**Background**
Steel fabricators who weld frames and brackets in small batches are short of welders. They need an enclosed MIG/MAG welding cell with a collaborative robot arm, which one worker can load, teach by hand and run.

**Goals**
- Two stations, each for workpieces of up to 1.3 x 0.9 m and 2,000 kg.
- An arm that carries 10 kg at its flange, welds with a plumb torch anywhere on both stations, and repeats within 0.3 mm.
- Loading by the shop's overhead crane. Its block comes in from the front and needs a way 0.8 m wide; the front opens to at least 2.5 m.
- Fume caught over the station that is being welded.
- Powered doors that shut within 10 s, with at most 150 N at a closing edge (ISO 14120).

**Constraints**
- 40 cells a year. A middle-priced product: cost counts, but reliability sells it.
- It stands between building columns 5.0 m apart, within 4.0 m of depth including controls and equipment, and under 3.8 m of height. Mass at most 3.5 t.
- It is delivered through a gate 2.4 m wide and 2.4 m high.
- Customers own clamps of the 28 mm system with a 100 mm grid.
- The shop's extraction arrives on the left as a 140 mm duct, with air enough for one station.
- Supply 400 V, 32 A; welding current up to 400 A.
- People beside the cell are shielded from the arc at eye level (panes to EN ISO 25980). With a door open, the arm moves only for teaching, at 250 mm/s at most.
- The arm is to be of our own make, so that we can service it.
- The maker is a medium-sized machine builder with the usual metal shop and paint line. Foundries, forges, moulders, printing services, electronics assemblers and dealers in drives, guides and welding equipment are within reach.

**Design reasoning**

### What the floor and the crane dictate
The columns and the crane set the layout. A 2.5 m opening with one sliding leaf per side needs four half-openings, 4 x 1.25 = 5.0 m, before any closing edge or buffer. That fills the gap between the columns, so each side gets two telescoping leaves of 806 mm.

The crane rules out a lintel across the front. Each side has its own header on its own post, and 964 mm stay free between them. The roof is open.

The equipment stands on a shelf behind the rear wall; beside the cell it would not fit between the columns.

### Reaching both stations
The tables stand side by side, 3.0 m in all. A fixed arm behind their middle fails even at the brief's sizes. The far corner lies 1.3 m aside and about 1.24 m forward, 1.80 m away. With the last axis at 45° and the torch plumb, the wrist stands 0.25 m short of the tip, so it must reach 1.54 m. Links of 710 and 540 mm with a 150 mm offset reach 1.26 m.

The arm therefore rides on a track behind the tables with 2,310 mm of travel. At the worst corner of the full tables the wrist then stands 1.17 m from the second axis. An overhead track would cross the crane's way.

### Tables for two tonnes
Each table is a welded S355 box, 1,500 x 1,000 x 200 mm, of 25 mm plate with two ribs. A 50 mm top would add about 0.55 t to the cell and break the mass limit. Faces and 28 mm bores are machined after welding and stress relief, and two fitted bolts join the grids. The legs stand over the base beams, each on a picked shim. With the whole load over one leg, 21 kN on 1,175 mm² gives 18 MPa.

### Six joints, four sizes
Stretched out level, the second axis carries about 320 Nm, of which 10 kg at 1.41 m makes 138. Reaching 120°/s in half a second adds about 41 kg m² x 4.2 rad/s² = 170 Nm.

| Axis | Needed, estimated | Rated / peak |
|---|---|---|
| J1 | 170 Nm starting | 281 / 459 Nm |
| J2 | 320 holding, 490 starting | 400 / 590 |
| J3 | 124 holding | 140 / 204 |
| J4, J5, J6 | 35, 26, 11 | 45 / 70 each |

Each joint is a cartridge: frameless 48 V motor, hollow strain wave gear with a crossed roller bearing, spring brake, torque sensor and driver board. Ordinary planetary gears would add backlash at every joint. J2's brake holds 5 x 121 = 605 Nm. Cables run through the hollow shafts, so none hangs outside except the torch's hose pack, which a spring balancer carries.

The five links are sand-cast A356 with 5 mm walls; at 40 arms a year a pattern is affordable and a die is not. One corner of each link opens, so that a straight driver reaches the output screws. Printed PA12 covers snap over these openings.

### The track
Two size 20 profile rails stand 240 mm apart on a 300 x 200 x 8 mm tube. Their seats and the rack's are milled in one setting after welding. The stretched arm loads the nearest block with about 320 / 0.24 x 250 / 400 = 830 N besides its weight, small for this size.

Carriage, arm and payload weigh about 120 kg, so 2 m/s² takes 240 N. The drive gives 480 N rated and 1,400 N peak. At the 50 mm pinion, 480 N is 12 Nm, or 1.2 Nm at the motor before the 10:1 gearbox. A sheet cover runs through the box-shaped carriage and keeps spatter off rails and rack.

### Doors on one post each
Two shut leaves of about 60 kg each put some 970 Nm on a door post. An 80 x 80 x 4 mm tube would lean 7 mrad, and the meeting edge, 1.58 m inboard, would sink 11 mm. Only 10 mm are free under the leaf. The post is therefore 160 x 80 x 6 mm, which leans about 1 mrad. With the header's own bending I expect 1.9 mrad; shims under the headers set the shut leaves plumb.

A belt drive pulls the front leaf, and a rope over two pulleys takes the rear leaf along at half speed. The door runs 1,190 mm at 250 mm/s and creeps the last 250 at 80 mm/s: 7.9 s plus ramps.

### Hoods that make way
Fixed hoods would block the crane. Lifting them by 1 m would put their outlets at 3.87 m, above the limit. They slide back 800 mm under the gantry instead, on telescopic slides and on rails with runners. About 820 mm of table depth is then free from above, between header and hood. A sliding gate in the duct gives the air to one hood.

### Making forty a year
Frame, doors and console are sawn tube and laser-cut, folded sheet, welded and powder coated; they need drilling jigs, but no dies. The hoods are aluminium sheet on a rim of tube, riveted and welded. Shafts and cartridge housings are turned. Guides, gears, motors, brakes, locks, panes, torch and feeders are bought.

### Power and cables
The cabinet feeds the power source, robot controller, track amplifier and 24 V supplies. Arm and track motor share one energy chain. Five two-channel locks watch four leaves and the service door; wire feed and arc start only when all are shut. Straps bond track, tables, gantry, headers and service door to the frame.

Led along behind the right header, the door's cables would leave the crane only about 730 mm. On both sides the cables of the drive and the front leaf's lock therefore enter the header's cover outside the wall and run on inside it. Those of the lamp and the rear leaf's lock, which sit below the cover, lie flat on the header's back. Both covers are drilled for either hand, and a blind plug shuts the spare hole.

### Building and servicing it
The base with its posts is one weldment, 2,070 mm high. The gantry bolts on at 2,150 mm; in one piece the frame would not pass the gate.

The track is built on the bench and lifted in, then come gantry, arm, tables, walls, hoods, headers and doors, and last duct, shelf and equipment. A hinged service door leads to spool, feeders and track. Either half of the track cover lifts off while the carriage stands over the other.

### Check against the brief
- Stations: met in size, 1.5 x 1.0 m; the 2,000 kg is met in the legs, 18 of 235 MPa, and table flatness under load is to be tested.
- Payload 10 kg: met in holding by calculated torque; J3 has the least margin, 124 of 140 Nm, and its start at full load is to be worked out against 204 Nm and tested.
- Reach with a plumb torch: met, 1.17 of 1.26 m at the worst corner.
- Repeatability 0.3 mm: to be tested; the rack's backlash counts, and the error that it and the joints make at the tip must be worked out first.
- Crane way of 800 mm: met between the headers, 964 mm, and behind them, where cables lie on the header's back, 820 - 5 = 815 mm. Front opening: met, 2,870 mm between the safety edges.
- Fume capture: not shown, and to be tested. The rims hang 1,445 mm above the tables and begin 125 mm behind their front edge; the air this needs must be worked out against what the 140 mm duct carries.
- Door time: met by calculation, about 8 of 10 s; to be timed with the drive at 75 N. Closing force: to be tested at that setting.
- Width 4.71 of 5.0 m, height 3.38 of 3.8 m: met. Depth: met, 3.34 m from console to shelf, 3.49 of 4.0 m with the mains plug behind it.
- Mass: about 3.05 t estimated, but plates and bolted joints may bring it near 3.4 t. That is too close to 3.5 t for an estimate: the pieces' masses are to be added up before release, and the cell is to be weighed.
- Gate: met, the base is 2.07 m high and, with the door rollers' arms, less than 2.1 m deep, for 2.4 m. Clamps and duct: met, 28 mm bores on a 100 mm grid, and 140 mm on the left. Welding current: met in the ratings of power source and torch, 400 A. Supply: plug and cabinet are rated 32 A, but at 400 A and 34 V the arc alone takes 13.6 kW, 19.6 A per phase. Losses, power factor and the other loads have yet to be added; the draw at 400 A is to be measured.
- Arc shielding: met at eye level by walls 2.12 m high and dark panes; stray light through the narrow gaps round the leaves is to be tested, and light leaves through the open roof.
- Teaching speed: set in the controller, to be tested.
- Own arm: met. Price: not costed, which must be done before release. Reliability: open until the lives of gears, guides and door ropes are calculated.

Trade-offs:
- The rope doubles the force on a blocked rear leaf; a drive of 150 N would press there with 300 N. That leaf is flush and closes on nothing as the door shuts; on opening, its outer end can crush someone against a column, 195 mm away. The drive is therefore held to 75 N, 2 x 75 = 150 N at the leaf, and that end has a safety edge that reverses the door, since ISO 14120 allows only 75 N without one. The door opens at 160 mm/s, in 9 s: the rear leaf then moves at 80 mm/s and stops in about 12 mm, and its edge gives 14. Starting, stopping and the force at that end, which has no margin, are to be tested; above 150 N the drive's limit must come down.
- The hood stages float, so a runner may carry its hood nearly 770 mm off centre. With its rails a hood weighs about 36 kg, which makes 36 x 9.81 x 0.77 = 272 Nm for its two runners. People work below, so each runner is ordered for 300 Nm and could bear it alone. That is within reach: the doors' slider bears 800 Nm at 290 mm, so 200 mm of it would bear 800 x (200 / 290)² = 380 Nm, and the hoods' rail is a size larger.
- With the wrist bent 103° the hose pack clears the forearm by only 25 mm; beyond that J6 must be limited.
- The encoders are absolute only within a pole pair, so the controller must keep the counts.
- Before the middle of the cell, loads would pass over the console's 1.44 m and could strike it or its user. It stands in front of the parked left leaves instead, 0.37 m clear of a 1.3 m load on its way to the left table. The price is a pendant lead of 7 m, where 5 m would do at the middle.

To be done next: time the doors and measure their force both ways, at the closing edges and at the rear leaves' outer ends. This holds up the cell's release.

design.py (build123d, millimetres) builds the pieces and their assembly, and ends with product, the parts list, where each made piece names the folder of its shop programs. Its other words: bodies: what moves as one, the first standing still; joins: how the copies of a body hold; joints: a tree, each at 0 in the pose drawn; stops: copies that meet at the end of a range; couples: gears, screws, belts and cables; cables: drawn only; order: each copy with the way it comes from, and how far; show: about six seconds of the product at work; carries: the load of its use; yearly: how many are made in a year; spec: the ratings, loads, sizes and flows of such a product; drives: what moves each axis; tools: tool points with their payload. Part 1 of 7:

FILE: design.py
"""Enclosed cobot welding cell: two fixture tables, a six-axis arm on a track, telescoping doors and two fume hoods."""

import math
from contextlib import contextmanager
from types import SimpleNamespace

from build123d import *


# ---------------------------------------------------------------- base and walls
HALF = 1615  # half the frame's length
BEAM, BEAM_WALL, BASE_TOP = 100, 5, 200
BEAM_Y = (62, 938, 1814)  # front, middle and rear beam
TIE_LENGTH = BEAM_Y[1] - BEAM_Y[0] - BEAM
END_TIE_X = HALF - BEAM / 2
PEDESTAL_X, PEDESTAL_W = (-1200, 0, 1200), 200
FOOT_X, FOOT_D, FOOT_PLATE, FOOT_PLATE_T = (-1390, 0, 1390), 120, 80, 20
PLANK_W, PLANK_PITCH, PLANK_RIM, PLANK_HOLE = 254, 258, 30, 40
FLOOR_SLOTS, FLOOR_SLOT_Y, FLOOR_SLOT_W = ((375, 240), (1075, 150)), 1015, 20  # x and length
BAY_X, BAY_Y, BAY_T = (-50, HALF - BEAM), (1500, 1790), 6  # the floor behind the track
POST, POST_WALL, HEADER_WALL = 80, 4, 6
NUT_HOLE, NUT_SLEEVE, NUT_L = {6: 9, 10: 13}, {6: 7, 10: 9}, {6: 16, 10: 21}  # rivet nuts, where a wall is thinner than its screw
POST_X = HALF - POST / 2
DOOR_POST_W = 160  # in the doors' line, where the header bends it
DOOR_POST_X, FRONT_HALF = HALF - POST + DOOR_POST_W / 2, HALF - POST + DOOR_POST_W
REAR = BEAM_Y[2] + BEAM / 2
GANTRY_Y = (1015, REAR - POST / 2)
BAYS = ((BEAM_Y[0] + POST / 2, GANTRY_Y[0] - POST / 2), (GANTRY_Y[0] + POST / 2, GANTRY_Y[1] - POST / 2))
RAIL, RAIL_WALL, RAIL_Z = 50, 3, (260, 1160, 1635, 2097)
SHEET, CAP_T = 2, 3
WALL_TOP = RAIL_Z[-1] + RAIL / 2
SIDE_SCREWS, REAR_SCREWS = (-300, 300), (-400, 400)
REAR_PANEL_X, REAR_PANEL_W, SEAM_STRIP_W = (-1076, 0, 1076), 1074, 40
ENTRY_Z, ENTRY_D = 520, 100  # cable entry in each rear panel
ENTRY_PLATE, ENTRY_T, ENTRY_SCREWS = 150, 6, [(x, z) for x in (-60, 60) for z in (-60, 60)]  # the plates that close them
# What passes the wall: its panel, its diameter, and its x and z from the entry's middle
ENTRIES = {"pack": (1, 22, 14, -17), "arm": (1, 12, 33, 18), "track": (1, 10, -20, 25), "gas": (2, 10, 0, 20), "left return": (2, 16, -14, 2), "right return": (2, 16, 14, -22)}
RAIL_PLATE_X, RAIL_PLATE_SCREWS, SPARE_SCREW_X = 705, (-45, 45), 265  # on the top rail
LABEL_X, LABEL_Y, LABEL_L, LABEL_W = 1305, (100, BEAM_Y[1]), 70, 100
UPPER_SILL = SimpleNamespace(x=1204, length=794, z=212, deep=80, high=80, screw_z=184, screws=[x + k for x in (-320, 0, 320) for k in (-16, 16)])
LOWER_SILL = SimpleNamespace(x=426, length=800, z=135, deep=100, high=40, screw_z=135, screws=(-300, 300))
SILL_CAP_LEG, SILL_RIVET_INSET, SILL_RIVET_Z = 22, 12, (-20, 0, 20)
REST_X, REST_W, REST_T = (-300, 300), 60, 8
OUTRIGGER_X, SHELF_W, SHELF_D, SHELF_T = (-1000, 0, 1000), 2400, 500, 8
EARTH_AT, FRAME_EARTH_X = (-490, 110), -1300  # on the shelf, and on the rear beam
EARTH_STUD_L, WASHER_T = 24, 0.7

# ---------------------------------------------------------------- M10 joints of the welded modules: base with walls, gantry, two headers, track and shelf
JOINT_T, JOINT_HOLE, SHIM_T = 15, 11, 2
SPLIT_Z, SPLIT_W, SPLIT_BOLTS = 2150, 140, [(x, y) for x in (-54, 54) for y in (-54, 54)]
HEADER_PLATE_L, HEADER_BOLT_X, HEADER_BOLT_Y, HEADER_SHIM_L = 280, (-115, 115), (-38, 38), 50
HEADER_BOLTS = [(x, y) for x in HEADER_BOLT_X for y in HEADER_BOLT_Y]
TRACK_PAD_T, TRACK_BOLTS = 20, [(x, y) for x in (-28, 28) for y in (-128, 128)]
SHELF_PLATE_L, SHELF_BOLTS = 190, [(x, 20) for x in (-75, 75)]
PIN_TIGHT, PIN_PLAY = 0.02, 0.01  # the reamed hole that holds a dowel, and the H7 hole that it finds
PIN_SLOT = 1  # the dowel that clocks the arm lies in a slot, which points at the one that centres it

# ---------------------------------------------------------------- service door in the right wall; it opens outward
LOCK_POST_W, SERVICE_LAP, SERVICE_TOP = 150, 15, 2078
SERVICE_Y = (BAYS[1][0] + LOCK_POST_W, BAYS[1][1])  # its clear opening
STIFFENER_Z, STIFFENER_W = 1620, 100
SERVICE_STILE_Y, SERVICE_STILE_Z = (SERVICE_Y[0] + 25, SERVICE_Y[1] - 30), 1137
HINGE_AXIS, HINGE_Z, HINGE_SCREW_Y, HINGE_SCREWS, HINGE_SWING = (HALF + 10, SERVICE_Y[1] + 21), (500, 1800), SERVICE_Y[1] + 48, (-25, 25), 90
RELEASE_Y, RELEASE_Z = 1140, 1640  # the lock's escape release, inside
RELEASE_STROKE, SLEEVE_D, SLEEVE_HEAD, SLEEVE_THREAD, PLUNGER_D, PLUNGER_COLLAR = 10, 16, 4, 10, 8, 3
SERVICE_LOCK_SCREWS, HANDLE_SCREWS, TONGUE_Y = [(-20, z) for z in (-55, 55)], (-45, 45), RELEASE_Y + 25

# ---------------------------------------------------------------- tables: 28 mm clamping system, 100 mm grid
TABLE_L, TABLE_W, TABLE_H, TABLE_TOP, TABLE_T = 1500, 1000, 200, 820, 25
BORE, GRID = 28, 100
RIB_X, RIB_H, RIB_T = 225, 150, 12
LEG_INSET, PAD, PAD_T = 62, 100, 15
LEG_BOLT = (66, 25)  # from the leg's middle, along and across
LEG_X = TABLE_L / 2 - LEG_INSET
LEG_LENGTH = TABLE_TOP - TABLE_H - BASE_TOP - PAD_T - SHIM_T
TABLE_BOLT_Y, TABLE_BOLT_Z = (200, 800), TABLE_TOP - GRID  # two system bolts draw the tables together
WORK_CLAMP_X, CLAMP_SLEEVE = 145, 30

# ---------------------------------------------------------------- gantry, hoods and duct
GANTRY_TOP, GANTRY_H = 3080, 120
GANTRY_LOW = GANTRY_TOP - GANTRY_H
GANTRY_SPAN = GANTRY_Y[1] - GANTRY_Y[0] - POST
END_TIE_Z, DUCT_SCREWS = 2880, (-100, 100)
LUG_T, BRACE_Z, BRACE_H = 10, 2420, 440
HOOD_X, HOOD_Y, HOOD_L, HOOD_W, HOOD_TOP, HOOD_LOW = 745, 583, 1380, 916, 2668, 2305
RIM_H, RIM_W = 40, 20
RIVET_HOLE, RIVET_INSET, RIVET_Z = 4.1, 20, (22, 120, 218, 316)
RIM_STRIP_H, RIM_PITCH = 30, 190
RIM_RIVETS, SIDE_RIM_RIVETS = ([RIM_PITCH * (k - (count - 1) / 2) for k in range(count)] for count in (8, 5))
# Each side of a hood hangs in two stages: a telescopic slide from the gantry's bracket to a floating cheek, and a rail on the hood that runs on the cheek's runner.
HOOD_TRAVEL, HOOD_SPEED = 800, 400  # back under the gantry, so that a crane reaches the tables; mm/s
SLIDE_L, SLIDE_W, SLIDE_Y, SLIDE_Z, SLIDE_SCREWS = 750, 30, 1350, 2836, (-320, -160, 0, 160, 320)  # full extension; y is its middle when shut
C_RAIL = SimpleNamespace(high=35, deep=14.5, back=6, lip=2, race=28, mouth=18, play=0.1)
SLIDE_DOG, DOG_W, DOG_H = (-20, -10), 6, 4  # the stop in each outer member, which runs in a groove of the middle one
STAGE_X, STAGE_T, STAGE_LOW, STAGE_H, STAGE_LIP = 582, 4, HOOD_TOP + 4, 186, 26  # a cheek; x is its outer face, from the hood's middle
STAGE_OUT = {-1: SLIDE_L, 1: 25}  # how far each hood's slides are drawn out
BRACKET_X, BRACKET_T, BRACKET_H, BRACKET_FOOT = STAGE_X + SLIDE_W, 6, 160, 50
BRACKET_LOW, GANTRY_TIE_X = GANTRY_LOW - BRACKET_H, BRACKET_X + 30
CARRIER_Y, CARRIER_L, CARRIER_H, CARRIER_T = 940, 1060, 35, 4  # an angle on the roof
HOOD_RAIL_Z, HOOD_RAIL_SCREWS, RUNNER_L, RUNNER_SCREWS = HOOD_TOP + 20, (-425, -255, -85, 85, 255, 425), 200, (-75, -25, 25, 75)
RUNNER_ENDS = (SLIDE_Y - HOOD_TRAVEL - RUNNER_L / 2, SLIDE_Y + RUNNER_L / 2)  # the stops in a hood's rail
HOOD_SCREW_X, HOOD_SCREW_Y = BRACKET_X + 20, (480, CARRIER_Y)
HOOD_DRIVE = SimpleNamespace(front=-330, back=690, w=44, h=40, x=6, lug=39, screws=(-300, 300), motor=160)  # under the inner bracket; along y from the slide's middle, and outward from the bracket's face
HOOD_DRIVER_Y, HOOD_DRIVER_LOW, HOOD_DRIVER_H, HOOD_DRIVER_Z = 1100, HOOD_TOP + 10, 74, HOOD_TOP + 72
OUTLET_X, OUTLET_W, COLLAR_Z, COLLAR_L, BRANCH_D = 715, 140, 125, 50, 125
OUTLET = ((560, 0), (560, 80), (660, 205), (780, 205), (780, 0))  # y, and height over the roof
DUCT_D, DUCT_Y, DUCT_Z, DUCT_START, DUCT_BEND, DUCT_STUB = 140, 1660, 3198, -1960, 110, 112
SPIGOT_L, CUFF_L, HOSE_WALL = 40, 36, 3
DUCT_FOOT_X, DUCT_DOWN_X = (-HOOD_X - GANTRY_TIE_X, HOOD_X - GANTRY_TIE_X), 630
DROP_X, OFFSET_BEND = 1092, 80  # each hood's hose hangs from a spigot beside its outlet's way
GATE_X, GATE_L, GATE_Y, GATE_Z = -1030, 260, (-80, 180), (-85, 88)  # the gate's box, about the duct's axis
GATE_STROKE, GATE_SPEED, GATE_PLAY, BLADE_W, GATE_DISC = 126, 60, 0.1, 140, 148
ROD_D, ROD_Z, ROD_END, STEM_L, STEM_W = 20, 158, 60, 14, 8
CYLINDER_X, CYLINDER_W = (-465, -135), 50
DROP_Z = {-1: DUCT_Z + GATE_Z[0] - 2 * SPIGOT_L, 1: DUCT_Z - DUCT_STUB - SHEET - 2 * OFFSET_BEND - SPIGOT_L}  # the spigots' mouths

# ---------------------------------------------------------------- headers and doors
HEADER_X, HEADER_Y, HEADER_Z = (485, 2320), (-18, 102), (WALL_TOP - 100, WALL_TOP)
HEADER_MID, HEADER_L = sum(HEADER_X) / 2, HEADER_X[1] - HEADER_X[0]
COVER_FRONT, COVER_TOP, COVER_H, COVER_POST_X, COVER_POST_Y = -72, 2254, 126, (-800, 0, 800), 80
LEAF_W, LEAF_D, LEAF_X, LEAF_LOW = 806, 33, 1874, 143
# Shut, the leaves tilt a header by 1.9 mrad: each edge's top comes 1.6 inward, and its foot goes 2.2 outward and 2.9 down.
EDGE_D, EDGE_LAP, EDGE_W, EDGE_GAP, EDGE_PLAY, EDGE_WALL = 28, 8, 30, 3, 1.5, 2.5  # the two safety edges stand 6 apart and lap by 10 in a step
DOOR_SPEED, CREEP_SPEED, CREEP = 250, 80, 250  # mm/s; each door creeps over its last 250, from a gap of 500 (ISO 13854), and opens at 160
DOOR_TRAVEL = LEAF_X - LEAF_W / 2 - EDGE_D - EDGE_GAP
FRONT_LEAF = SimpleNamespace(top=2122, rail=2102, reach=120, travel=DOOR_TRAVEL, rungs=(590, 1000, 1784))
REAR_LEAF = SimpleNamespace(top=2076, rail=2056, reach=80, travel=DOOR_TRAVEL / 2, rungs=(590, 1000, 1500))
STILE_W, STILE_D, STILE_L, LEAF_RIVET_Z = 40, 25, 1846, 179  # the tube frame behind each skin; 25 deep in the service door
BACK_SKIN_T, JAMB_GAP = 1, 4  # a leaf's back is flush, and passes 4 from the jamb or 7 from the other leaf
LEAF_TUBE_D = LEAF_D - SHEET - BACK_SKIN_T
LEAF_LIFT, LEAF_ADJUST = 16, 2  # a leaf is lifted over its roller, and set plumb in slots
DOOR_RAIL_L, DOOR_RAIL_PITCH = HEADER_L - 10, 80
DOOR_RAIL_SCREWS = [DOOR_RAIL_PITCH * k for k in range(-10, 11)]
# A front leaf of 61 kg puts 150 Nm of pitch and 80 Nm of roll on its slider, and a blocked one 143 Nm more pitch, or 285 on the rear leaf; the slider bears 800 and 137 Nm.
SLIDER_X, SLIDER_L, SLIDER_SCREWS, STOP_L = HEADER_MID + DOOR_RAIL_SCREWS[-2] - LEAF_X, 290, (-120, -40, 40, 120), 30
SLIDER_FACE = HEADER_Y[0] - 34
HANGER_L, HANGER_H, LEAF_SCREWS = 798, 30, (-330, -110, 110, 330)
PULLEY_X, PULLEY_Y, PULLEY_D, ROPE_Z, ROPE_END = 385, -78, 28, 2079, 355  # the rope that takes the rear leaf along at half speed
ROPE_POST_X = LEAF_X - DOOR_TRAVEL / 4
WINDOW_W, WINDOW_H, WINDOW_Z, WINDOW_LAP, WINDOW_T, TAPPED_T = 392, 584, 1392, 20, 4, 4
WINDOW_SCREWS = [(s * (WINDOW_W / 2 + WINDOW_LAP), k * (WINDOW_H / 2 + WINDOW_LAP)) for s in (-1, 1) for k in (-1, 0, 1)]
PANE_W, PANE_H = WINDOW_W + 4 * WINDOW_LAP, WINDOW_H + 4 * WINDOW_LAP
PANE_T, PANE_PLAY, PANE_SINK = 5, 2, 2.5  # the spatter pane in the leaf's back
PANE_SPACER_L = LEAF_D - SHEET - WINDOW_T - TAPPED_T - PANE_T
GUIDE_W, GUIDE_H, ROLLER_X, ROLLER_ANGLE_T = 30, 26, 1510, 5
ROLLER_Z, ROLLER_D, ROLLER_H = LEAF_LOW - 10, 24, 24  # the leaves pass 10 over what carries the rollers
CATCH_X, CATCH_STEM, CATCH_T = 60, 40, 15  # the rollers that take the feet of the shut leaves
ACTUATOR_Y, ACTUATOR_SCREWS, DRIVER_SCREWS, DRIVER_Z = 22, (-780, -260, 260, 780), (-25, 25), 2155
LOCK_X, LOCK_Z, LOCK_D, LOCK_SINK, LOCK_SCREWS = 795, 2036, 24, 5, (-28, 28)  # on the header, for the rear leaf
FRONT_LOCK_X, FRONT_LOCK_Y, FRONT_LOCK_Z, LOCK_PLATE_H, LOCK_PLATE_T = 545, -8, 2130, 36, 6  # on the header, for the driven leaf, under the cover
STRIKER_REACH, STRIKER_GAP, STRIKER_SCREWS, STRIKER_PAD_T = 25, 3, (-12, 12), 8  # each faces its lock when the door is shut
STRIKER_X, STRIKER_Y = LOCK_X - LEAF_X + REAR_LEAF.travel, HEADER_Y[0] - LOCK_D - STRIKER_GAP - STRIKER_REACH
FRONT_STRIKER_X, FRONT_STRIKER_Y = FRONT_LOCK_X - LEAF_X + FRONT_LEAF.travel, FRONT_LOCK_Y - LOCK_D - STRIKER_GAP - STRIKER_REACH
LAMP_X, LAMP_Y, LAMP_L, LAMP_SCREWS = 820, 20, 620, (-200, 200)
OILER_X, OILER_L, OILER_H, OILER_D = -655, 72, 42, 18  # on the left upper rail; the slider's neck passes through it
WIPER_D, WIPER_X = 15, ((-808, -783, -742, -717, -584, -566, -548, -499), (-1210, -1180, -908, -891, -874, -857))  # wiper pads in the left upper and lower rail

# ---------------------------------------------------------------- track
TRACK_Y, TRACK_L, TRACK_W, TRACK_H, TRACK_WALL, TRACK_END_T = 1340, 3000, 300, 200, 8, 12
SEAT_L, SEAT_W, SEAT_H, SHOULDER_W, SHOULDER_H = TRACK_L / 2, 20, 14, 10, 3.5  # bars on the beam, milled after welding
GUIDE_RAIL_Y, GUIDE_RAIL_L, GUIDE_RAIL_PITCH = 120, 2980, 60  # size 20 profile rail
BLOCK_X, BLOCK_W, BLOCK_H, BLOCK_SCREWS = (-150, 250), 44, 30, [(x, y) for x in (-18, 18) for y in (-16, 16)]
CARRIAGE_X, CARRIAGE_W, CARRIAGE_T, MILLED = (-200, 430), 344, 20, 1  # its seats are milled so deep after welding
CHEEK_Y, CHEEK_L, CHEEK_H, SADDLE_L = 146, 220, 116, 240  # the carriage is a box, and the cover runs through it
PINION_X, PINION_D, RACK, RACK_PITCH = 360, 50, 20, 125  # module 2, 25 teeth
RACK_Y = PINION_D / 2 + RACK / 2 + 0.1
GEARBOX_PILOT, GEARBOX_SCREWS = 60, [(x, y) for x in (-38, 38) for y in (-38, 38)]
CHAIN_Y, BUFFER_L, BUFFER_Y = 220, 30, (-80, 80)
ARM_X, ARM_Z = -410, 885  # where the arm's base stands
DECK_Z = ARM_Z + MILLED - CARRIAGE_T - CHEEK_H  # the top of the carriage plate
RAIL_FOOT = DECK_Z + MILLED - CARRIAGE_T - BLOCK_H
TRACK_TOP = RAIL_FOOT - SEAT_H
TRACK_COVER_W, TRACK_COVER_H, TRACK_COVER_TOP, TRACK_COVER_SCREWS = 280, 92, DECK_Z + CHEEK_H - 8, (-90, 90)
SPLICE_L, SPLICE_W, SPLICE_H, SPLICE_Y, SPLICE_SCREWS = 400, 15, 30, (-122, 122), (30, 180)  # two bars join the cover's halves
APRON_X, APRON_Z, APRON_GAP = 750, (245, 815), 30
APRON_SCREWS = [(x, TRACK_TOP - TRACK_H / 2 + z) for x in (-550, 550) for z in (-60, 60)]
TRACK_RANGE = (-TRACK_L / 2 + BUFFER_L - CARRIAGE_X[0] - ARM_X, TRACK_L / 2 - BUFFER_L - CARRIAGE_X[1] - ARM_X)

# ---------------------------------------------------------------- arm
J2_HEIGHT, UPPER_ARM, FOREARM, WRIST_OFFSET, FLANGE_REACH, ARM_OFFSET = 245, 710, 540, 150, 160, 227
POSE = (162, 180, -110, 156, -96, -55)  # each link's turn on the gear that carries it
BASE_H, BASE_D, BASE_FLANGE, BASE_PCD, BASE_PIN, RING_H, SOCKET_Z = 128, 200, 14, 184, 8, 42, 45
SEAM, LINK_WALL, COVER_WALL = 1, 5, 3.5
GASKET_FREE, GASKET_T, STOP_COLLAR = 3, 2, 5.8  # sponge rubber, squeezed by a third as far as the collars of the cover's studs
CORD, GROOVE_DEPTH, GROOVE_W, GROOVE_Z = 2, 1.55, 2.5, -5  # the O-ring round each gear, squeezed 22 %
RING_PROUD, SPLINE_FLANGE, SHIELD_T, HOUSING_FLANGE, SEAL_W, PILOT = 8, 4, 4, 5, 5, 3
SPIGOT_H, RECESS, DIAPHRAGM_GAP, LOCATE, SENSOR_RELIEF = 2, 2, 0.7, 0.02, 1  # the shield centres the motor housing on the gear and clears its diaphragm
TIE_GRIP, TIE_L, TIE_POCKET = 16, 30, 2.5  # two M3 hold a cartridge together, and their tips clock it in its link
BEARING_ID, BEARING_OD, BEARING_W, BEARING_LIP = 25, 37, 7, 34  # 6805
TUBE_BEARING_ID, TUBE_BEARING_OD, TUBE_BEARING_W = 15, 21, 4  # 6702
SHIELD_SEAL, HUB_SEAL, SHAFT_SEAL_W = 32, 28, 4  # they keep the gear's grease from the motor and from the cable way
SHAFT_BORE, ROTOR_SEAT, ROTOR_COLLAR, WAVE_SEAT, BRAKE_SEAT, CABLE_TUBE, TUBE_WALL = 18, 30, 33, 22, 24, 16, 1.5
BRAKE_T, BOARD_GAP, BOARD_T, BOARD_HOLE, DOWEL, HUB_TOP = 14, 10, 1.6, 19, 4, 5.5
BEARING_BORE, JOURNAL = BEARING_OD - 0.02, BEARING_ID + 0.01  # N7 and k5; with both rings tight, the rotor's and the cable tube's bearings have C3 clearance
PRESS, SLIP, END_FLOAT = 0.03, 0.04, 0.3  # the press is on ground seats
BIG_END = SimpleNamespace(name="Large", driver="Large", brake=83, pcd=69, board=80, lead=33, lead_d=5.5, core=2.3, plug=31, phase_x=(-17, -5, 7), phase_y=-30.6, torque=5, grams=450)
MEDIUM_END = SimpleNamespace(**{**vars(BIG_END), "name": "Medium", "torque": 2})  # lighter springs: 202 Nm at J3, which holds 124 and whose gear bears 204
SMALL_END = SimpleNamespace(name="Small", driver="Small", brake=60, pcd=53, board=62, lead=25.5, lead_d=5, core=1.6, plug=24, phase_x=(-13, -4.6, 3.8), phase_y=-24.6, torque=1, grams=210)
PLUGS = {"power in": 0, "bus in": 30, "power out": 240, "bus out": 210, "sensor": 328}  # degrees round the joint's axis
PLUG_H, PIN_PITCH = 11, 5
MOTOR_HEAD_R, OUTPUT_HEAD_R = 18.5, 13.5  # each encoder head lies at an edge of its ring, where the field turns in the board's plane
MOTOR_RING_D, MOTOR_RING_BORE, OUTPUT_RING_D = 45, 2 * MOTOR_HEAD_R, 2 * OUTPUT_HEAD_R - 1


def cartridge(**sizes):
    """A joint's sizes, with the heights of its stack: z = 0 is the mouth of the link that houses it, +z its output."""
    s = SimpleNamespace(**{"wide": sizes["r"], "lean": 45, **sizes})
    s.ring_low = RING_PROUD - s.ring_h
    s.shield_low = s.ring_low - SPLINE_FLANGE - SHIELD_T
    s.seat = s.shield_low - HOUSING_FLANGE
    s.spline_top = RING_PROUD + s.spline_h
    s.face = s.spline_top + s.sensor_h
    s.front = s.shield_low - SPIGOT_H
    s.stator_low = s.front - 1 - s.stator_h
    s.wall_top = s.stator_low - 2
    s.back = s.wall_top - BEARING_W - 2
    s.brake_low = s.back - BRAKE_T
    s.board_z = s.brake_low - BOARD_GAP
    s.clear = {3: 3.4, 4: 4.5, 5: 5.5, 6: 6.6}[s.m]
    return s


# Strain wave gears of sizes 40, 32, 25 and 17 in their hollow, crossed roller version
# rated and peak are the lower of what the motor gives through the gear and what the gear bears on average and at starts
# J2, stretched out level with the torch and 10 kg, carries 320 Nm, and 490 while it speeds up in half a second; its gear bears 586 and 802
HEAVY = cartridge(name="Heavy", gear=40, ratio=121, r=96, fillet=10, run=10, cut=19, lean=42, boss=82, ring=170, ring_h=24, spline=135, spline_h=20, cup=102, fix_pcd=158, gear_pcd=122,
                  sensor=162, sensor_h=13, out_pcd=149, m=6, count=12, outputs=8, dowel=8, screws=(50, 40, 20), skirt=180, flange=9, window=128, bore=131, stator=115, stator_h=36, rotor=72, housing=123,
                  end=BIG_END, motor=4.2, rated=400, peak=590, speed=120, grams=(330, 1250, 580, 1560, 1080, 1050, 420, 560))
LARGE = cartridge(name="Large", gear=32, ratio=121, r=82, wide=HEAVY.r, fillet=10, run=10, cut=18, boss=76, ring=142, ring_h=20, spline=110, spline_h=18, cup=82, fix_pcd=132, gear_pcd=100,
                  sensor=134, sensor_h=12, out_pcd=122, m=5, count=16, outputs=8, dowel=7, screws=(45, 35, 16), skirt=152, flange=8, window=104, bore=110, stator=94, stator_h=42, rotor=58, housing=102,
                  end=BIG_END, motor=3.6, rated=281, peak=459, speed=120, grams=(190, 760, 330, 960, 560, 680, 230, 420))
MEDIUM = cartridge(name="Medium", gear=25, ratio=101, r=68, fillet=22, run=18, cut=10, boss=56, ring=110, ring_h=18, spline=85, spline_h=14, cup=64, fix_pcd=102, gear_pcd=77,
                   sensor=104, sensor_h=11, out_pcd=94, m=4, count=12, outputs=6, dowel=6, screws=(40, 30, 16), skirt=120, flange=7, window=78, bore=88, stator=76, stator_h=40, rotor=48, housing=83,
                   end=MEDIUM_END, motor=2.0, rated=140, peak=204, speed=180, grams=(100, 330, 160, 480, 280, 450, 150, 230))
SMALL = cartridge(name="Small", gear=17, ratio=101, r=50, fillet=12, run=10, cut=9, boss=39, ring=80, ring_h=16, spline=60, spline_h=12, cup=45, fix_pcd=74, gear_pcd=54,
                  sensor=76, sensor_h=10, out_pcd=67, m=3, count=12, outputs=6, dowel=7, screws=(35, 25, 12), skirt=88, flange=6, window=52, bore=67, stator=60, stator_h=25, rotor=38, housing=65,
                  end=SMALL_END, motor=0.6, rated=45, peak=70, speed=180, grams=(50, 130, 60, 240, 130, 170, 60, 110))
JOINTS = (LARGE, HEAVY, MEDIUM, SMALL, SMALL, SMALL)
FLANGE_T, FLANGE_PCD, FLANGE_PILOT, FLANGE_RING_T = 10, 50, 31.5, 4  # ISO 9409-1-50-4-M6
FLANGE_BOSS, FLANGE_BOSS_H, FLANGE_RECESS, FLANGE_PIN = 62.98, 6, 6.5, 6  # its 63 h8, the depth of its recess, and its pin
FLANGE_FACE = SMALL.face + FLANGE_RING_T + FLANGE_T

# A link is an elbow about its corner: the leg that is driven points to -z, the leg that houses the next joint to +x.
# A corner has the radius r on the first leg and "wide" on the second. "waist" and "neck" are (distance from the corner, radius) along a leg that tapers.
SHOULDER = SimpleNamespace(driven=LARGE, corner=LARGE, houses=HEAVY, inlet=J2_HEIGHT - BASE_H - SEAM, outlet=116, span=0, waist=(), neck=())
UPPER = SimpleNamespace(driven=HEAVY, corner=HEAVY, houses=MEDIUM, inlet=ARM_OFFSET - SHOULDER.outlet - SEAM, outlet=118, span=UPPER_ARM, waist=(),
                        neck=((146, 95), (174, 90), (210, 82), (255, 73), (300, 67), (350, 63), (400, 59), (450, 57), (495, 57), (530, 60), (560, 64), (584, 67)))
ELBOW = SimpleNamespace(driven=MEDIUM, corner=MEDIUM, houses=SMALL, inlet=ARM_OFFSET - UPPER.outlet - SEAM, outlet=160, span=0, waist=(), neck=((120, 66), (134, 62), (148, 58), (162, 56), (176, 55)))
FORE = SimpleNamespace(driven=SMALL, corner=SMALL, houses=SMALL, inlet=FOREARM - ELBOW.outlet - SEAM, outlet=75, span=0, neck=(),
                       waist=((80, 50), (92, 50), (110, 50), (140, 49), (180, 48), (225, 48), (270, 50), (315, 53), (355, 55), (395, 56)))
WRIST = SimpleNamespace(driven=SMALL, corner=SMALL, houses=SMALL, inlet=WRIST_OFFSET - FORE.outlet - SEAM, outlet=FLANGE_REACH - FLANGE_FACE, span=0, waist=(), neck=())
LINKS = (SHOULDER, UPPER, ELBOW, FORE, WRIST)
SEAT_LENGTH, SPOT_DEPTH, BOSS_D, BOSS_DEPTH = 16, 1.5, 9, 17
STUD_HEAD, STUD_NECK, STUD_BARB, STUD_H, STUD_ROOM, STUD_PLAY = 4.5, 3, 0.6, 7, 5.2, 0.1  # each cover snaps onto four studs
SNAP_W, SNAP_T, SNAP_ROOT, SNAP_GAP = 12, 2.8, 12, 1.2  # the spring arm at each stud, and the gap behind its root

# ---------------------------------------------------------------- torch and welding set
TORCH_TILT, TORCH_CROSS, TORCH_TIP, TORCH_D = 45, 200, 220, 40
MOUNT, MOUNT_T, MOUNT_RIB, MOUNT_H, MOUNT_TOP, CLAMP_T, CLAMP_SCREWS = 62, 7, 22, 40, 60, 24, (-15, 15)
CLAMP_PIN, CLAMP_PINS, PIN_L, PIN_DEPTH = 5, (0, 24), 16, 12
CLAMP_REACH = (TORCH_CROSS - MOUNT_H) * math.sin(math.radians(TORCH_TILT))
CLAMP_DROP = (TORCH_CROSS - MOUNT_H) * math.cos(math.radians(TORCH_TILT))
FEEDER_X, REEL_X, SPOOL_X, SPOOL_Z = -55, 760, 1130, 1560
WALL_UNITS = {FEEDER_X: 80, REEL_X: 140, SPOOL_X: 70}  # each unit's place, and half the distance of its screws
SPOOL_D, SPOOL_BORE, SPOOL_HUB, DRIVE_PIN_R = 300, 52, 50, 44.5  # EN ISO 544 S300
CONDUIT_X, CONDUIT_Y = 390, -50  # the wire conduit's clip, and its distance from the rail
HOSE_HOLDER_X, HOLDER_EYE = (550, 840, 1130), (-6, -32)
BALANCER_Y, BALANCER_Z, BALANCER_L, BALANCER_POST_T = 1500, 2440, 180, 12  # it carries the torch's hose pack, and the hoods pass on either side of it
HOSE_SADDLE = SimpleNamespace(z=2100, turn=-40, r=90, wrap=50, eye=40, travel=(-60, 260))
SHELF_UNITS = {"cabinet": (-850, 600, 300, 1000), "controller": (-230, 410, 370, 280), "welder": (450, 706, 300, 740)}  # x, length, depth, height
# Cable glands of those units: place, direction and thread
GLANDS = {"cabinet": {"mains": ((-300, 0, 150), (-1, 0, 0), 25), "controller": ((300, -40, 120), (1, 0, 0), 16), "safety": ((300, 40, 120), (1, 0, 0), 16),
                      "field bus": ((300, -40, 200), (1, 0, 0), 16), "pendant": ((300, 40, 200), (1, 0, 0), 16), "service": ((180, -120, 1000), (0, 0, 1), 16),
                      "welder": ((300, -60, 420), (1, 0, 0), 25), "weld control": ((300, 60, 420), (1, 0, 0), 16), "earth": ((300, EARTH_AT[1], 70), (1, 0, 0), 16),
                      "track": ((200, -150, 240), (0, -1, 0), 16), "console": ((200, 154, 90), (0, 1, 0), 25), "gate": ((-200, -120, 1000), (0, 0, 1), 16),
                      "frame earth": ((-300, -110, 70), (-1, 0, 0), 16), "left hood": ((-230, -120, 1000), (0, 0, 1), 16), "right hood": ((-260, -120, 1000), (0, 0, 1), 16),
                      **{(side, n): ((side * (60 + 30 * n), -120, 1000), (0, 0, 1), 16) for side in (-1, 1) for n in range(4)}},
          "controller": {"controller": ((-205, -40, 120), (-1, 0, 0), 16), "safety": ((-205, 40, 120), (-1, 0, 0), 16),
                         "field bus": ((-205, -40, 200), (-1, 0, 0), 16), "pendant": ((-205, 40, 200), (-1, 0, 0), 16), "arm": ((205, -100, 240), (1, 0, 0), 25)},
          "welder": {"welder": ((-353, -60, 420), (-1, 0, 0), 25), "weld control": ((-353, 60, 420), (-1, 0, 0), 16)}}
GAS_X, GAS_D, GAS_H = 1020, 229, 1450

# ---------------------------------------------------------------- console; its outlines are (y, z)
CONSOLE_X, CONSOLE_FOOT_W, CONSOLE_SOLE_T, CONSOLE_T, COLUMN_W = -2000, 460, 6, 3, 204  # in front of the parked left leaves, beside the loads' way
FOOT_FRONT, FOOT_RIDGE, FOOT_BACK, FOOT_SLOPE = -950, -560, -530, 0.3
HEEL_W, HEEL_BACK, ANCHOR_D, ANCHOR_X = 240, -360, 11, (-90, 90)  # the sole runs on behind the foot, against tipping
BOX_L, BOX_W, BOX_H, BOX_TILT, BOX_AT = 450, 200, 80, 13, (-858, 962)
NECK_TILT, NECK_L, NECK_D, CRADLE_AT, CRADLE_GAP = 30, 410, 55, 290, 40
HOLE_D = 24  # for the console's cables
PANEL_SCREWS = [(x, y) for x in (-205, 205) for y in (-80, 80)]
BUTTON_D, BUTTON_X, BUTTON_Y = 22.5, (-170, -130, -90, -50, 50, 90, 130, 170), (-42, 8)
STOP_AT, KEY_AT = (0, 48), (0, -30)
TERMINAL_Y, TERMINAL_L, TERMINAL_W, TERMINAL_Z, TERMINAL_SCREWS = 62, 370, 50, (10, 26), (-170, 170)
PENDANT_W, PENDANT_L, PENDANT_T, LUG_R, HOOK_Z = 172, 256, 30, 28, 845
HOOK_D, HOOK_L, HOOK_REACH = 14, 155, 38
LEAD_D, LEAD_LOOPS, LEAD_DROP, LEAD_SOCKET, RELIEF_D, RELIEF_L = 8, 4, 610, (-150, -40), 14, 30  # the pendant's lead of 7 m
SOCKET_D, SOCKET_BACK, SOCKET_NOSE, LEAD_PLUG_L = 16, 8, 13, 50

UP, DOWN, FRONT, BACK, LEFT, RIGHT = (0, 0, 1), (0, 0, -1), (0, -1, 0), (0, 1, 0), (-1, 0, 0), (1, 0, 0)
SIDES = (-1, 1)
CUT = Mode.SUBTRACT


# ================================================================ features that many pieces share
def slab(x0, x1, y0, y1, z0, z1, radius=0, along=Axis.Z, mode=Mode.ADD):
    """A block between its faces, with the edges along one axis rounded."""
    block = Solid.make_box(x1 - x0, y1 - y0, z1 - z0, Plane((x0, y0, z0)))
    add(block.fillet(radius, block.edges().filter_by(along)) if radius else block, mode=mode)


def rods(d, starts, way, length, mode=Mode.ADD):
    """A pattern of round bosses."""
    add([Solid.make_cylinder(d / 2, length, Plane(start, z_dir=way)) for start in starts], mode=mode)


def holes(d, starts, way, depth):
    """A pattern of holes from their mouths."""
    rods(d, starts, way, depth, CUT)


def slots(d, stretch, starts, depth):
    """Upright slots, whose centres lie so far apart along x."""
    with BuildSketch(*[Plane(start) for start in starts], mode=Mode.PRIVATE) as outline:
        SlotCenterToCenter(stretch, d)
    extrude(outline.sketch.faces(), depth, dir=UP, mode=CUT)


def circle_of(pcd, count, z=0, first=0):
    turns = [math.radians(first + 360 * k / count) for k in range(count)]
    return [(pcd / 2 * math.cos(t), pcd / 2 * math.sin(t), z) for t in turns]


def turned(*profile, on=Plane.XY, mode=Mode.ADD):
    """Revolves a profile of (diameter, height) about the plane's normal."""
    with BuildSketch(Plane(on.origin, x_dir=on.x_dir, z_dir=-on.y_dir), mode=Mode.PRIVATE) as half:
        Polygon(*[(d / 2, z) for d, z in profile], align=None)
    revolve(half.sketch.faces(), Axis(on.origin, on.z_dir), mode=mode)


def ring(outer, inner, z0, z1, mode=Mode.ADD):
    turned((inner, z0), (outer, z0), (outer, z1), (inner, z1), mode=mode)


def prism(outline, thickness, on=Plane.XY, radius=0, mode=Mode.ADD):
    """Extrudes an outline along the plane's normal."""
    with BuildSketch(on, mode=Mode.PRIVATE) as face:
        Polygon(*outline, align=None)
        if radius:
            fillet(face.vertices(), radius)
    extrude(face.sketch.faces(), thickness, dir=on.z_dir, mode=mode)


def folded(line, t, width, on=Plane.XY):
    """A bent strip: the sheet lies to the left of the line and is extruded both ways. The inside radius is one thickness."""
    points = [Vector(*p) for p in line]
    runs = [(b - a).normalized() for a, b in zip(points, points[1:])]
    lefts = [Vector(-r.Y, r.X) for r in runs]
    mitres = [lefts[0], *((a + b) / (1 + a.dot(b)) for a, b in zip(lefts, lefts[1:])), lefts[-1]]
    others = [p + m * t for p, m in zip(points, mitres)]
    with BuildSketch(on.offset(-width / 2), mode=Mode.PRIVATE) as section:
        Polygon(*[(p.X, p.Y) for p in points + others[::-1]], align=None)
        for k in range(1, len(points) - 1):
            inside, outside = (others[k], points[k]) if runs[k - 1].cross(runs[k]).Z > 0 else (points[k], others[k])
            for corner, radius in ((inside, t), (outside, 2 * t)):
                fillet(section.vertices().sort_by_distance(corner)[0], radius)
    extrude(section.sketch.faces(), width, dir=on.z_dir)


def tray(length, width, depth, t, sides="NSEW"):
    """A sheet on z = 0, centred, with flanges folded up on the sides named; its corners are notched to the bends."""
    x0, x1 = -length / 2 + 2 * t * ("W" in sides), length / 2 - 2 * t * ("E" in sides)
    y0, y1 = -width / 2 + 2 * t * ("S" in sides), width / 2 - 2 * t * ("N" in sides)
    slab(x0, x1, y0, y1, 0, t)
    for side in sides:
        out = Vector({"N": BACK, "S": FRONT, "E": RIGHT, "W": LEFT}[side])
        reach, run, middle = (width / 2, x1 - x0, ((x0 + x1) / 2, 0, 0)) if side in "NS" else (length / 2, y1 - y0, (0, (y0 + y1) / 2, 0))
        folded([(reach - 4 * t, 0), (reach, 0), (reach, depth)], t, run, Plane(middle, x_dir=out, z_dir=out.cross(Vector(UP))))


def box_tube(width, height, wall, length, extruded=False):
    """Rectangular tube along x, centred. Steel tube has corners of two walls, an extrusion sharp ones."""
    with BuildSketch(Plane.YZ, mode=Mode.PRIVATE) as section:
        Rectangle(width, height)
        Rectangle(width - 2 * wall, height - 2 * wall, mode=CUT)
        if not extruded:
            fillet([v for v in section.vertices() if abs(v.X) > (width - wall) / 2], 2 * wall)
            fillet([v for v in section.vertices() if abs(abs(v.X) - width / 2 + wall) + abs(abs(v.Y) - height / 2 + wall) < 0.01], wall)
    extrude(section.sketch.faces(), length / 2, both=True)


def plain_tube(width, height, wall, length, extruded=False):
    with BuildPart() as tube:
        box_tube(width, height, wall, length, extruded)
    return tube.part


def plate(length, width, t, drilled=(), radius=0):
    """A flat piece on z = 0, centred; drilled lists (diameter, places)."""
    with BuildPart() as flat:
        slab(-length / 2, length / 2, -width / 2, width / 2, 0, t, radius)
        for d, places in drilled:
            holes(d, [(x, y, 0) for x, y in places], UP, t)
    return flat.part


def shaped_plate(outline, t, drilled=(), radius=0):
    with BuildPart() as flat:
        prism(outline, t, radius=radius)
        for d, places in drilled:
            holes(d, [(x, y, 0) for x, y in places], UP, t)
    return flat.part


def hexagon(across, z0, z1, mode=Mode.ADD):
    prism([p[:2] for p in circle_of(across / math.cos(math.pi / 6), 6)], z1 - z0, Plane.XY.offset(z0), mode=mode)


# ================================================================ base, posts and walls
LEG_BOLTS = [(s * (TABLE_L / 2 + k * (LEG_X - LEG_BOLT[0])), y) for s in SIDES for k in SIDES for y in (-LEG_BOLT[1], LEG_BOLT[1])]
SILLS = ((-1, UPPER_SILL), (-1, LOWER_SILL), (1, LOWER_SILL))
LEG_NUTS = [(x, y, BEAM / 2) for x, y in LEG_BOLTS]
SILL_NUTS = [(side * sill.x + x, -BEAM / 2, sill.screw_z - BASE_TOP + BEAM / 2) for side, sill in SILLS for x in sill.screws]
SHELF_NUTS = [(x + u, BEAM / 2, v) for x in OUTRIGGER_X for u, v in SHELF_BOLTS]
PANEL_SCREW_X = [x + k for x in REAR_PANEL_X for k in REAR_SCREWS]


def base_beam(half=HALF, legs=False, sills=False, shelf=False):
    with BuildPart() as beam:
        box_tube(BEAM, BEAM, BEAM_WALL, 2 * half)
        holes(22, [(x, 0, -BEAM / 2) for x in FOOT_X], UP, BEAM_WALL)  # the feet's stems
        if legs:
            holes(NUT_HOLE[10], LEG_NUTS, DOWN, BEAM_WALL)
        if sills:
            holes(NUT_HOLE[6], SILL_NUTS, BACK, BEAM_WALL)
        if shelf:
            holes(NUT_HOLE[10], SHELF_NUTS, FRONT, BEAM_WALL)
    return beam.part


def make_front_beam():
    return base_beam(FRONT_HALF, legs=True, sills=True)


def make_middle_beam():
    return base_beam(legs=True)


def make_rear_beam():
    return base_beam(shelf=True)


def make_base_tie():
    return plain_tube(BEAM, BEAM, BEAM_WALL, TIE_LENGTH)


def make_base_cap():
    return plate(BEAM - 4, BEAM - 4, CAP_T, radius=8)


def make_outrigger():
    return plain_tube(BEAM, BEAM, BEAM_WALL, SHELF_D - JOINT_T)


def make_outrigger_plate():
    return plate(SHELF_PLATE_L, BEAM, JOINT_T, [(JOINT_HOLE, SHELF_BOLTS)], radius=5)


def unit_screws(length, depth):
    return [(x * (length / 2 - 40), y * (depth / 2 + 18)) for x in SIDES for y in SIDES]


GAS_SCREWS = [(x, y) for x in (-125, 125) for y in (-125, 125)]


def make_shelf():
    places = [(x + u, v) for x, length, depth, _ in SHELF_UNITS.values() for u, v in unit_screws(length, depth)] + [(GAS_X + u, v) for u, v in GAS_SCREWS]
    return plate(SHELF_W, SHELF_D - 20, SHELF_T, [(8, [*places, EARTH_AT])], radius=10)


def make_foot_plate():
    return plate(FOOT_PLATE, FOOT_PLATE, FOOT_PLATE_T, [(20, [(0, 0)])], radius=5)


def make_floor_plank():
    with BuildPart() as plank:
        tray(END_TIE_X - BEAM, PLANK_W, PLANK_RIM, SHEET, "NS")
    return plank.part


def make_front_plank():
    with BuildPart() as plank:
        add(make_floor_plank())
        holes(PLANK_HOLE, [(0, 0, 0)], UP, SHEET)
    return plank.part


FLOOR_STRIP_W = TRACK_Y - TRACK_W / 2 - BEAM_Y[1] - BEAM / 2 - 10
FLOOR_STRIP_X, FLOOR_STRIP_Y = TABLE_L / 2 + 2, BEAM_Y[1] + BEAM / 2 + 4 + FLOOR_STRIP_W / 2


def make_floor_strip():
    """Turned over, it serves the left side."""
    with BuildPart() as strip:
        add(plate(TABLE_L, FLOOR_STRIP_W, SHEET))
        with BuildSketch():
            for x, length in FLOOR_SLOTS:
                with Locations((x - FLOOR_STRIP_X, FLOOR_SLOT_Y - FLOOR_STRIP_Y)):
                    SlotOverall(length, FLOOR_SLOT_W)
        extrude(amount=SHEET, mode=CUT)
    return strip.part


def make_bay_floor():
    return plate(BAY_X[1] - BAY_X[0], BAY_Y[1] - BAY_Y[0], BAY_T, radius=6)


def make_label_plate():
    return plate(LABEL_L, LABEL_W, SHEET, radius=3)


POST_PLATE_Z = HEADER_Z[0] - 2 * JOINT_T - SHIM_T


def make_door_post():
    return plain_tube(POST, DOOR_POST_W, HEADER_WALL, POST_PLATE_Z - BASE_TOP)


def make_post_plate():
    """It carries a header, and behind it the stub under the top side rail; the origin lies under the header's middle line."""
    x, y = HEADER_PLATE_L / 2, (HEADER_Y[1] - HEADER_Y[0]) / 2
    return shaped_plate([(-x, -y), (x, -y), (x, y + RAIL), (-x, y + RAIL)], JOINT_T, [(JOINT_HOLE, HEADER_BOLTS)], radius=5)


STUB_Z = (POST_PLATE_Z + JOINT_T, RAIL_Z[-1] - RAIL / 2)


def make_rail_stub():
    return plain_tube(RAIL, RAIL, RAIL_WALL, STUB_Z[1] - STUB_Z[0])


POST_L = SPLIT_Z - JOINT_T - BASE_TOP
POST_MID = BASE_TOP + POST_L / 2
HINGE_NUTS = [(z + v - POST_MID, HINGE_SCREW_Y - GANTRY_Y[1], -POST / 2) for z in HINGE_Z for v in HINGE_SCREWS]


def make_gantry_post():
    return plain_tube(POST, POST, POST_WALL, POST_L)


def make_hinge_post():
    """The gantry post on which the service door hangs."""
    with BuildPart() as post:
        box_tube(POST, POST, POST_WALL, POST_L)
        holes(NUT_HOLE[6], HINGE_NUTS, UP, POST_WALL)
    return post.part


def make_post_flange():
    return plate(SPLIT_W, SPLIT_W, JOINT_T, [(JOINT_HOLE, SPLIT_BOLTS)], radius=10)


JAMB_LOW = BASE_TOP + 70


def make_door_jamb():
    """Closes the gap between a door post and the rear leaf's flush back; drawn in the cell's (y, z), notched for the header's plates."""
    front, back, notch = leaf_face(REAR_LEAF) + LEAF_D + JAMB_GAP, BAYS[0][0] - POST, (HEADER_Y[0] - 2, POST_PLATE_Z)
    return shaped_plate([(front, JAMB_LOW), (back, JAMB_LOW), (back, notch[1]), notch, (notch[0], HEADER_Z[0]), (front, HEADER_Z[0])], CAP_T)


def rail_nuts(outer, inner=(), under=()):
    """A wall rail's rivet nuts, by the way they look. The panel lies on its +y side."""
    return {way: [Vector(x, 0, 0) + Vector(way) * RAIL / 2 for x in places] for way, places in ((BACK, outer), (FRONT, inner), (DOWN, under)) if places}


RAIL_NUTS = {"Long side rail": rail_nuts(SIDE_SCREWS), "Short side rail": rail_nuts(SIDE_SCREWS), "Rear rail": rail_nuts(PANEL_SCREW_X),
             "Feeder rail": rail_nuts(PANEL_SCREW_X, inner=[CONDUIT_X, *(x + s * half for x, half in WALL_UNITS.items() for s in SIDES)]),
             "Top rail": rail_nuts(PANEL_SCREW_X, inner=[SPARE_SCREW_X, *(RAIL_PLATE_X + x for x in RAIL_PLATE_SCREWS)], under=HOSE_HOLDER_X)}


def wall_rail(name, length):
    with BuildPart() as rail:
        box_tube(RAIL, RAIL, RAIL_WALL, length)
        for way, places in RAIL_NUTS[name].items():
            holes(NUT_HOLE[6], places, -Vector(way), RAIL_WALL)
    return rail.part

def make_long_side_rail():
    return wall_rail("Long side rail", BAYS[0][1] - BAYS[0][0])


def make_short_side_rail():
    return wall_rail("Short side rail", BAYS[1][1] - BAYS[1][0])


def make_rear_rail():
    return wall_rail("Rear rail", 2 * (HALF - POST))


def make_feeder_rail():
    return wall_rail("Feeder rail", 2 * (HALF - POST))


def make_top_rail():
    return wall_rail("Top rail", 2 * (HALF - POST))


def make_rail_plate():
    return plate(120, RAIL - 10, SHEET, [(7, [(x, 0) for x in RAIL_PLATE_SCREWS]), (20, [(0, 0)])], radius=3)


def side_screws(bay):
    return [(sum(bay) / 2 + y, z) for y in SIDE_SCREWS for z in RAIL_Z]


def make_front_side_panel():
    """Drawn in the cell's (y, z); it begins behind the door post, and is notched for the plate under the header."""
    front, back, y, z = BAYS[0][0] + 1, GANTRY_Y[0] - 2, HEADER_Y[1] + 2, (POST_PLATE_Z - 2, STUB_Z[0] + 2)
    outline = [(front, BASE_TOP), (back, BASE_TOP), (back, WALL_TOP), (y, WALL_TOP), (y, z[1]), (y + RAIL, z[1]), (y + RAIL, z[0]), (front, z[0])]
    return shaped_plate(outline, SHEET, [(7, side_screws(BAYS[0]))], radius=2)


def make_rear_side_panel():
    outline = [(GANTRY_Y[0] + 2, BASE_TOP), (REAR, BASE_TOP), (REAR, WALL_TOP), (GANTRY_Y[0] + 2, WALL_TOP)]
    return shaped_plate(outline, SHEET, [(7, side_screws(BAYS[1]))], radius=2)


def make_rear_panel():
    outline = [(s * REAR_PANEL_W / 2, z) for s, z in ((-1, BASE_TOP), (1, BASE_TOP), (1, WALL_TOP), (-1, WALL_TOP))]
    return shaped_plate(outline, SHEET, [(7, [(x, z) for x in REAR_SCREWS for z in RAIL_Z]), (ENTRY_D, [(0, ENTRY_Z)]),
                                         (NUT_HOLE[6], [(x, ENTRY_Z + z) for x, z in ENTRY_SCREWS])], radius=2)


def make_blind_plate():
    return plate(ENTRY_PLATE, ENTRY_PLATE, SHEET, [(7, ENTRY_SCREWS)], radius=8)


def make_entry_plate(panel):
    """Split, so that plugs pass; its inserts close round each cable and grip it."""
    ways = [(d, [(x, z)]) for k, d, x, z in ENTRIES.values() if k == panel]
    return plate(ENTRY_PLATE, ENTRY_PLATE, ENTRY_T, [(7, ENTRY_SCREWS), *ways], radius=8)


def make_seam_strip():
    """Laps a joint of the rear wall, so that no light of the arc gets out."""
    return plate(SEAM_STRIP_W, WALL_TOP - BASE_TOP, SHEET)


SILL_RIVETS = [(UPPER_SILL.length / 2 - SILL_RIVET_INSET, -UPPER_SILL.deep / 2, z) for z in SILL_RIVET_Z]


def sill(s):
    """A kick guard in the doors' line; the screws are driven through its front."""
    with BuildPart() as guard:
        box_tube(s.deep, s.high, SHEET, s.length)
        holes(7, [(x, s.deep / 2, s.screw_z - s.z) for x in s.screws], FRONT, SHEET)
        holes(12, [(x, -s.deep / 2, s.screw_z - s.z) for x in s.screws], BACK, SHEET)
        if s is UPPER_SILL:
            holes(RIVET_HOLE, SILL_RIVETS, BACK, SHEET)
    return guard.part


def make_sill_rest():
    """Carries a sill when someone steps on it."""
    return plate(REST_W, REST_W, REST_T, radius=4)


def make_upper_sill():
    return sill(UPPER_SILL)


def make_sill_cap():
    """An angle riveted into the upper sill's end; the origin is its outer corner."""
    with BuildPart() as cap:
        folded([(-SILL_CAP_LEG, 0), (0, 0), (0, UPPER_SILL.deep - 2 * SHEET - 1)], SHEET, UPPER_SILL.high - 4 * SHEET - 1)
        holes(RIVET_HOLE, [(-SILL_RIVET_INSET, 0, z) for z in SILL_RIVET_Z], BACK, SHEET)
    return cap.part


def make_lower_sill():
    return sill(LOWER_SILL)


# ================================================================ service door
LOCK_POST_L = RAIL_Z[-1] - RAIL / 2 - BASE_TOP
LOCK_POST_AT = (HALF - RAIL / 2, SERVICE_Y[0] - LOCK_POST_W / 2, BASE_TOP + LOCK_POST_L / 2)
RELEASE_AT = Vector(RELEASE_Z - LOCK_POST_AT[2], RELEASE_Y - LOCK_POST_AT[1], -RAIL / 2)
LOCK_POST_NUTS = [RELEASE_AT + Vector(z, y, 0) for y, z in SERVICE_LOCK_SCREWS]
SERVICE_SCREWS = ([RELEASE_Z + z for z in HANDLE_SCREWS], [z + v for z in HINGE_Z for v in HINGE_SCREWS])  # their heights on each stile
SERVICE_NUTS = [[(z - SERVICE_STILE_Z, 0, -STILE_D / 2) for z in heights] for heights in SERVICE_SCREWS]
SERVICE_RAIL_L = SERVICE_STILE_Y[1] - SERVICE_STILE_Y[0] - STILE_W


def make_lock_post():
    with BuildPart() as post:
        box_tube(LOCK_POST_W, RAIL, RAIL_WALL, LOCK_POST_L)
        holes(NUT_HOLE[6], LOCK_POST_NUTS, UP, RAIL_WALL)
        holes(SLEEVE_D + 1, [RELEASE_AT], UP, RAIL)
    return post.part


def make_door_lintel():
    return plain_tube(RAIL, RAIL, RAIL_WALL, BAYS[1][1] - BAYS[1][0])


def make_service_panel():
    """The door's skin, drawn in the cell's (y, z); it shuts against the outside of its posts."""
    y0, y1 = SERVICE_Y[0] - SERVICE_LAP, SERVICE_Y[1] + SERVICE_LAP
    screws = [(y, z) for y, heights in zip(SERVICE_STILE_Y, SERVICE_SCREWS) for z in heights]
    return shaped_plate([(y0, BASE_TOP), (y1, BASE_TOP), (y1, SERVICE_TOP), (y0, SERVICE_TOP)], SHEET, [(7, screws)], radius=2)


def service_stile(nuts):
    with BuildPart() as stile:
        box_tube(STILE_W, STILE_D, SHEET, STILE_L)
        holes(NUT_HOLE[6], nuts, UP, SHEET)
    return stile.part


def make_lock_stile():
    return service_stile(SERVICE_NUTS[0])


def make_hinge_stile():
    return service_stile(SERVICE_NUTS[1])


def make_service_rail():
    return plain_tube(STILE_D, STILE_W, SHEET, SERVICE_RAIL_L)


def make_service_stiffener():
    with BuildPart() as channel:
        tray(SERVICE_RAIL_L, STIFFENER_W, 20, SHEET, "NS")
    return channel.part


def make_hinge_leaf():
    """On the post, with the pin and the two lugs that stop the door; the origin lies on the axis."""
    back = HALF - HINGE_AXIS[0]
    with BuildPart() as leaf:
        slab(back, back + 4, 9, 45, -40, 40)
        for z in (-40, 14):
            rods(16, [(0, 0, z)], UP, 26)
            slab(back, -2, 0, 12, z, z + 26)
            slab(0, 22, back + SHEET + 4, 4, z, z + 26)
        rods(8, [(0, 0, -14)], UP, 28)
        holes(6.6, [(back, HINGE_SCREW_Y - HINGE_AXIS[1], z) for z in HINGE_SCREWS], RIGHT, 4)
    return leaf.part


def make_hinge_flap():
    back = HALF + SHEET - HINGE_AXIS[0]
    with BuildPart() as flap:
        slab(back, back + 4, -65, -9, -40, 40)
        rods(15, [(0, 0, -14)], UP, 27.8)
        slab(back, -2, -12, 0, -14, 13.8)
        holes(8.1, [(0, 0, -14)], UP, 28)
        holes(6.6, [(back, SERVICE_STILE_Y[1] - HINGE_AXIS[1], z) for z in HINGE_SCREWS], RIGHT, 4)
    return flap.part


def make_service_lock():
    """Its back lies on x = 0; the origin is its escape release."""
    tongue = TONGUE_Y - RELEASE_Y
    with BuildPart() as lock:
        slab(0, 30, -40, 44, -70, 70, 5, Axis.X)
        slab(10, 30, tongue - 4, tongue + 4, -14, 14, mode=CUT)
        holes(6.6, [(0, y, z) for y, z in SERVICE_LOCK_SCREWS], RIGHT, 6)
        holes(12, [(6, y, z) for y, z in SERVICE_LOCK_SCREWS], RIGHT, 24)
        holes(SLEEVE_D, [(0, 0, 0)], RIGHT, SLEEVE_THREAD + 3)
        holes(PLUNGER_D + 5, [(0, 0, 0)], RIGHT, SLEEVE_THREAD + PLUNGER_COLLAR + RELEASE_STROKE + 1)  # the plunger's way to the release cam
    return lock.part


def make_release_sleeve():
    """Screwed through the post into the lock; its head lies on z = 0."""
    with BuildPart() as sleeve:
        hexagon(22, 0, SLEEVE_HEAD)
        rods(SLEEVE_D, [(0, 0, 0)], DOWN, RAIL + SLEEVE_THREAD)
        holes(PLUNGER_D + 0.1, [(0, 0, SLEEVE_HEAD)], DOWN, SLEEVE_HEAD + RAIL + SLEEVE_THREAD)
    return sleeve.part


def make_escape_release():
    """The plunger, whose knob stands off the sleeve by its stroke. Pushed from inside, it opens the lock's two channels, frees the door, and stays in its detent."""
    end, knob = -RAIL - SLEEVE_THREAD, SLEEVE_HEAD + RELEASE_STROKE
    with BuildPart() as plunger:
        turned((0, end), (PLUNGER_D, end), (PLUNGER_D, knob), (26, knob), (26, knob + 10), (20, knob + 14), (0, knob + 14))
        rods(PLUNGER_D + 4, [(0, 0, end)], DOWN, PLUNGER_COLLAR)
    return plunger.part


def make_service_handle():
    """On the skin, with the coded tongue that enters the lock; the origin lies between its screws."""
    tongue = TONGUE_Y - SERVICE_STILE_Y[0]
    with BuildPart() as handle:
        slab(0, 6, -35, 30, -60, 60, 5, Axis.X)
        slab(0, 54, 14, 28, -60, 60, 12, Axis.Y)
        slab(6, 40, 14, 28, -46, 46, 6, Axis.Y, CUT)
        slab(6, 36, -35, -23, -15, 15)
        slab(30, 36, tongue - 4, -23, -15, 15)
        slab(11, 30, tongue - 2, tongue + 2, -10, 10)
        holes(6.6, [(0, 0, z) for z in HANDLE_SCREWS], RIGHT, 6)
    return handle.part


# ================================================================ tables
def grid(length, pitch, first):
    return [first - length / 2 + pitch * k for k in range(round((length - 2 * first) / pitch) + 1)]


def make_table_top():
    with BuildPart() as top:
        Box(TABLE_L, TABLE_W, TABLE_T, align=(Align.CENTER, Align.CENTER, Align.MIN))
        with GridLocations(GRID, GRID, TABLE_L // GRID, TABLE_W // GRID):
            Hole(BORE / 2)
    return top.part
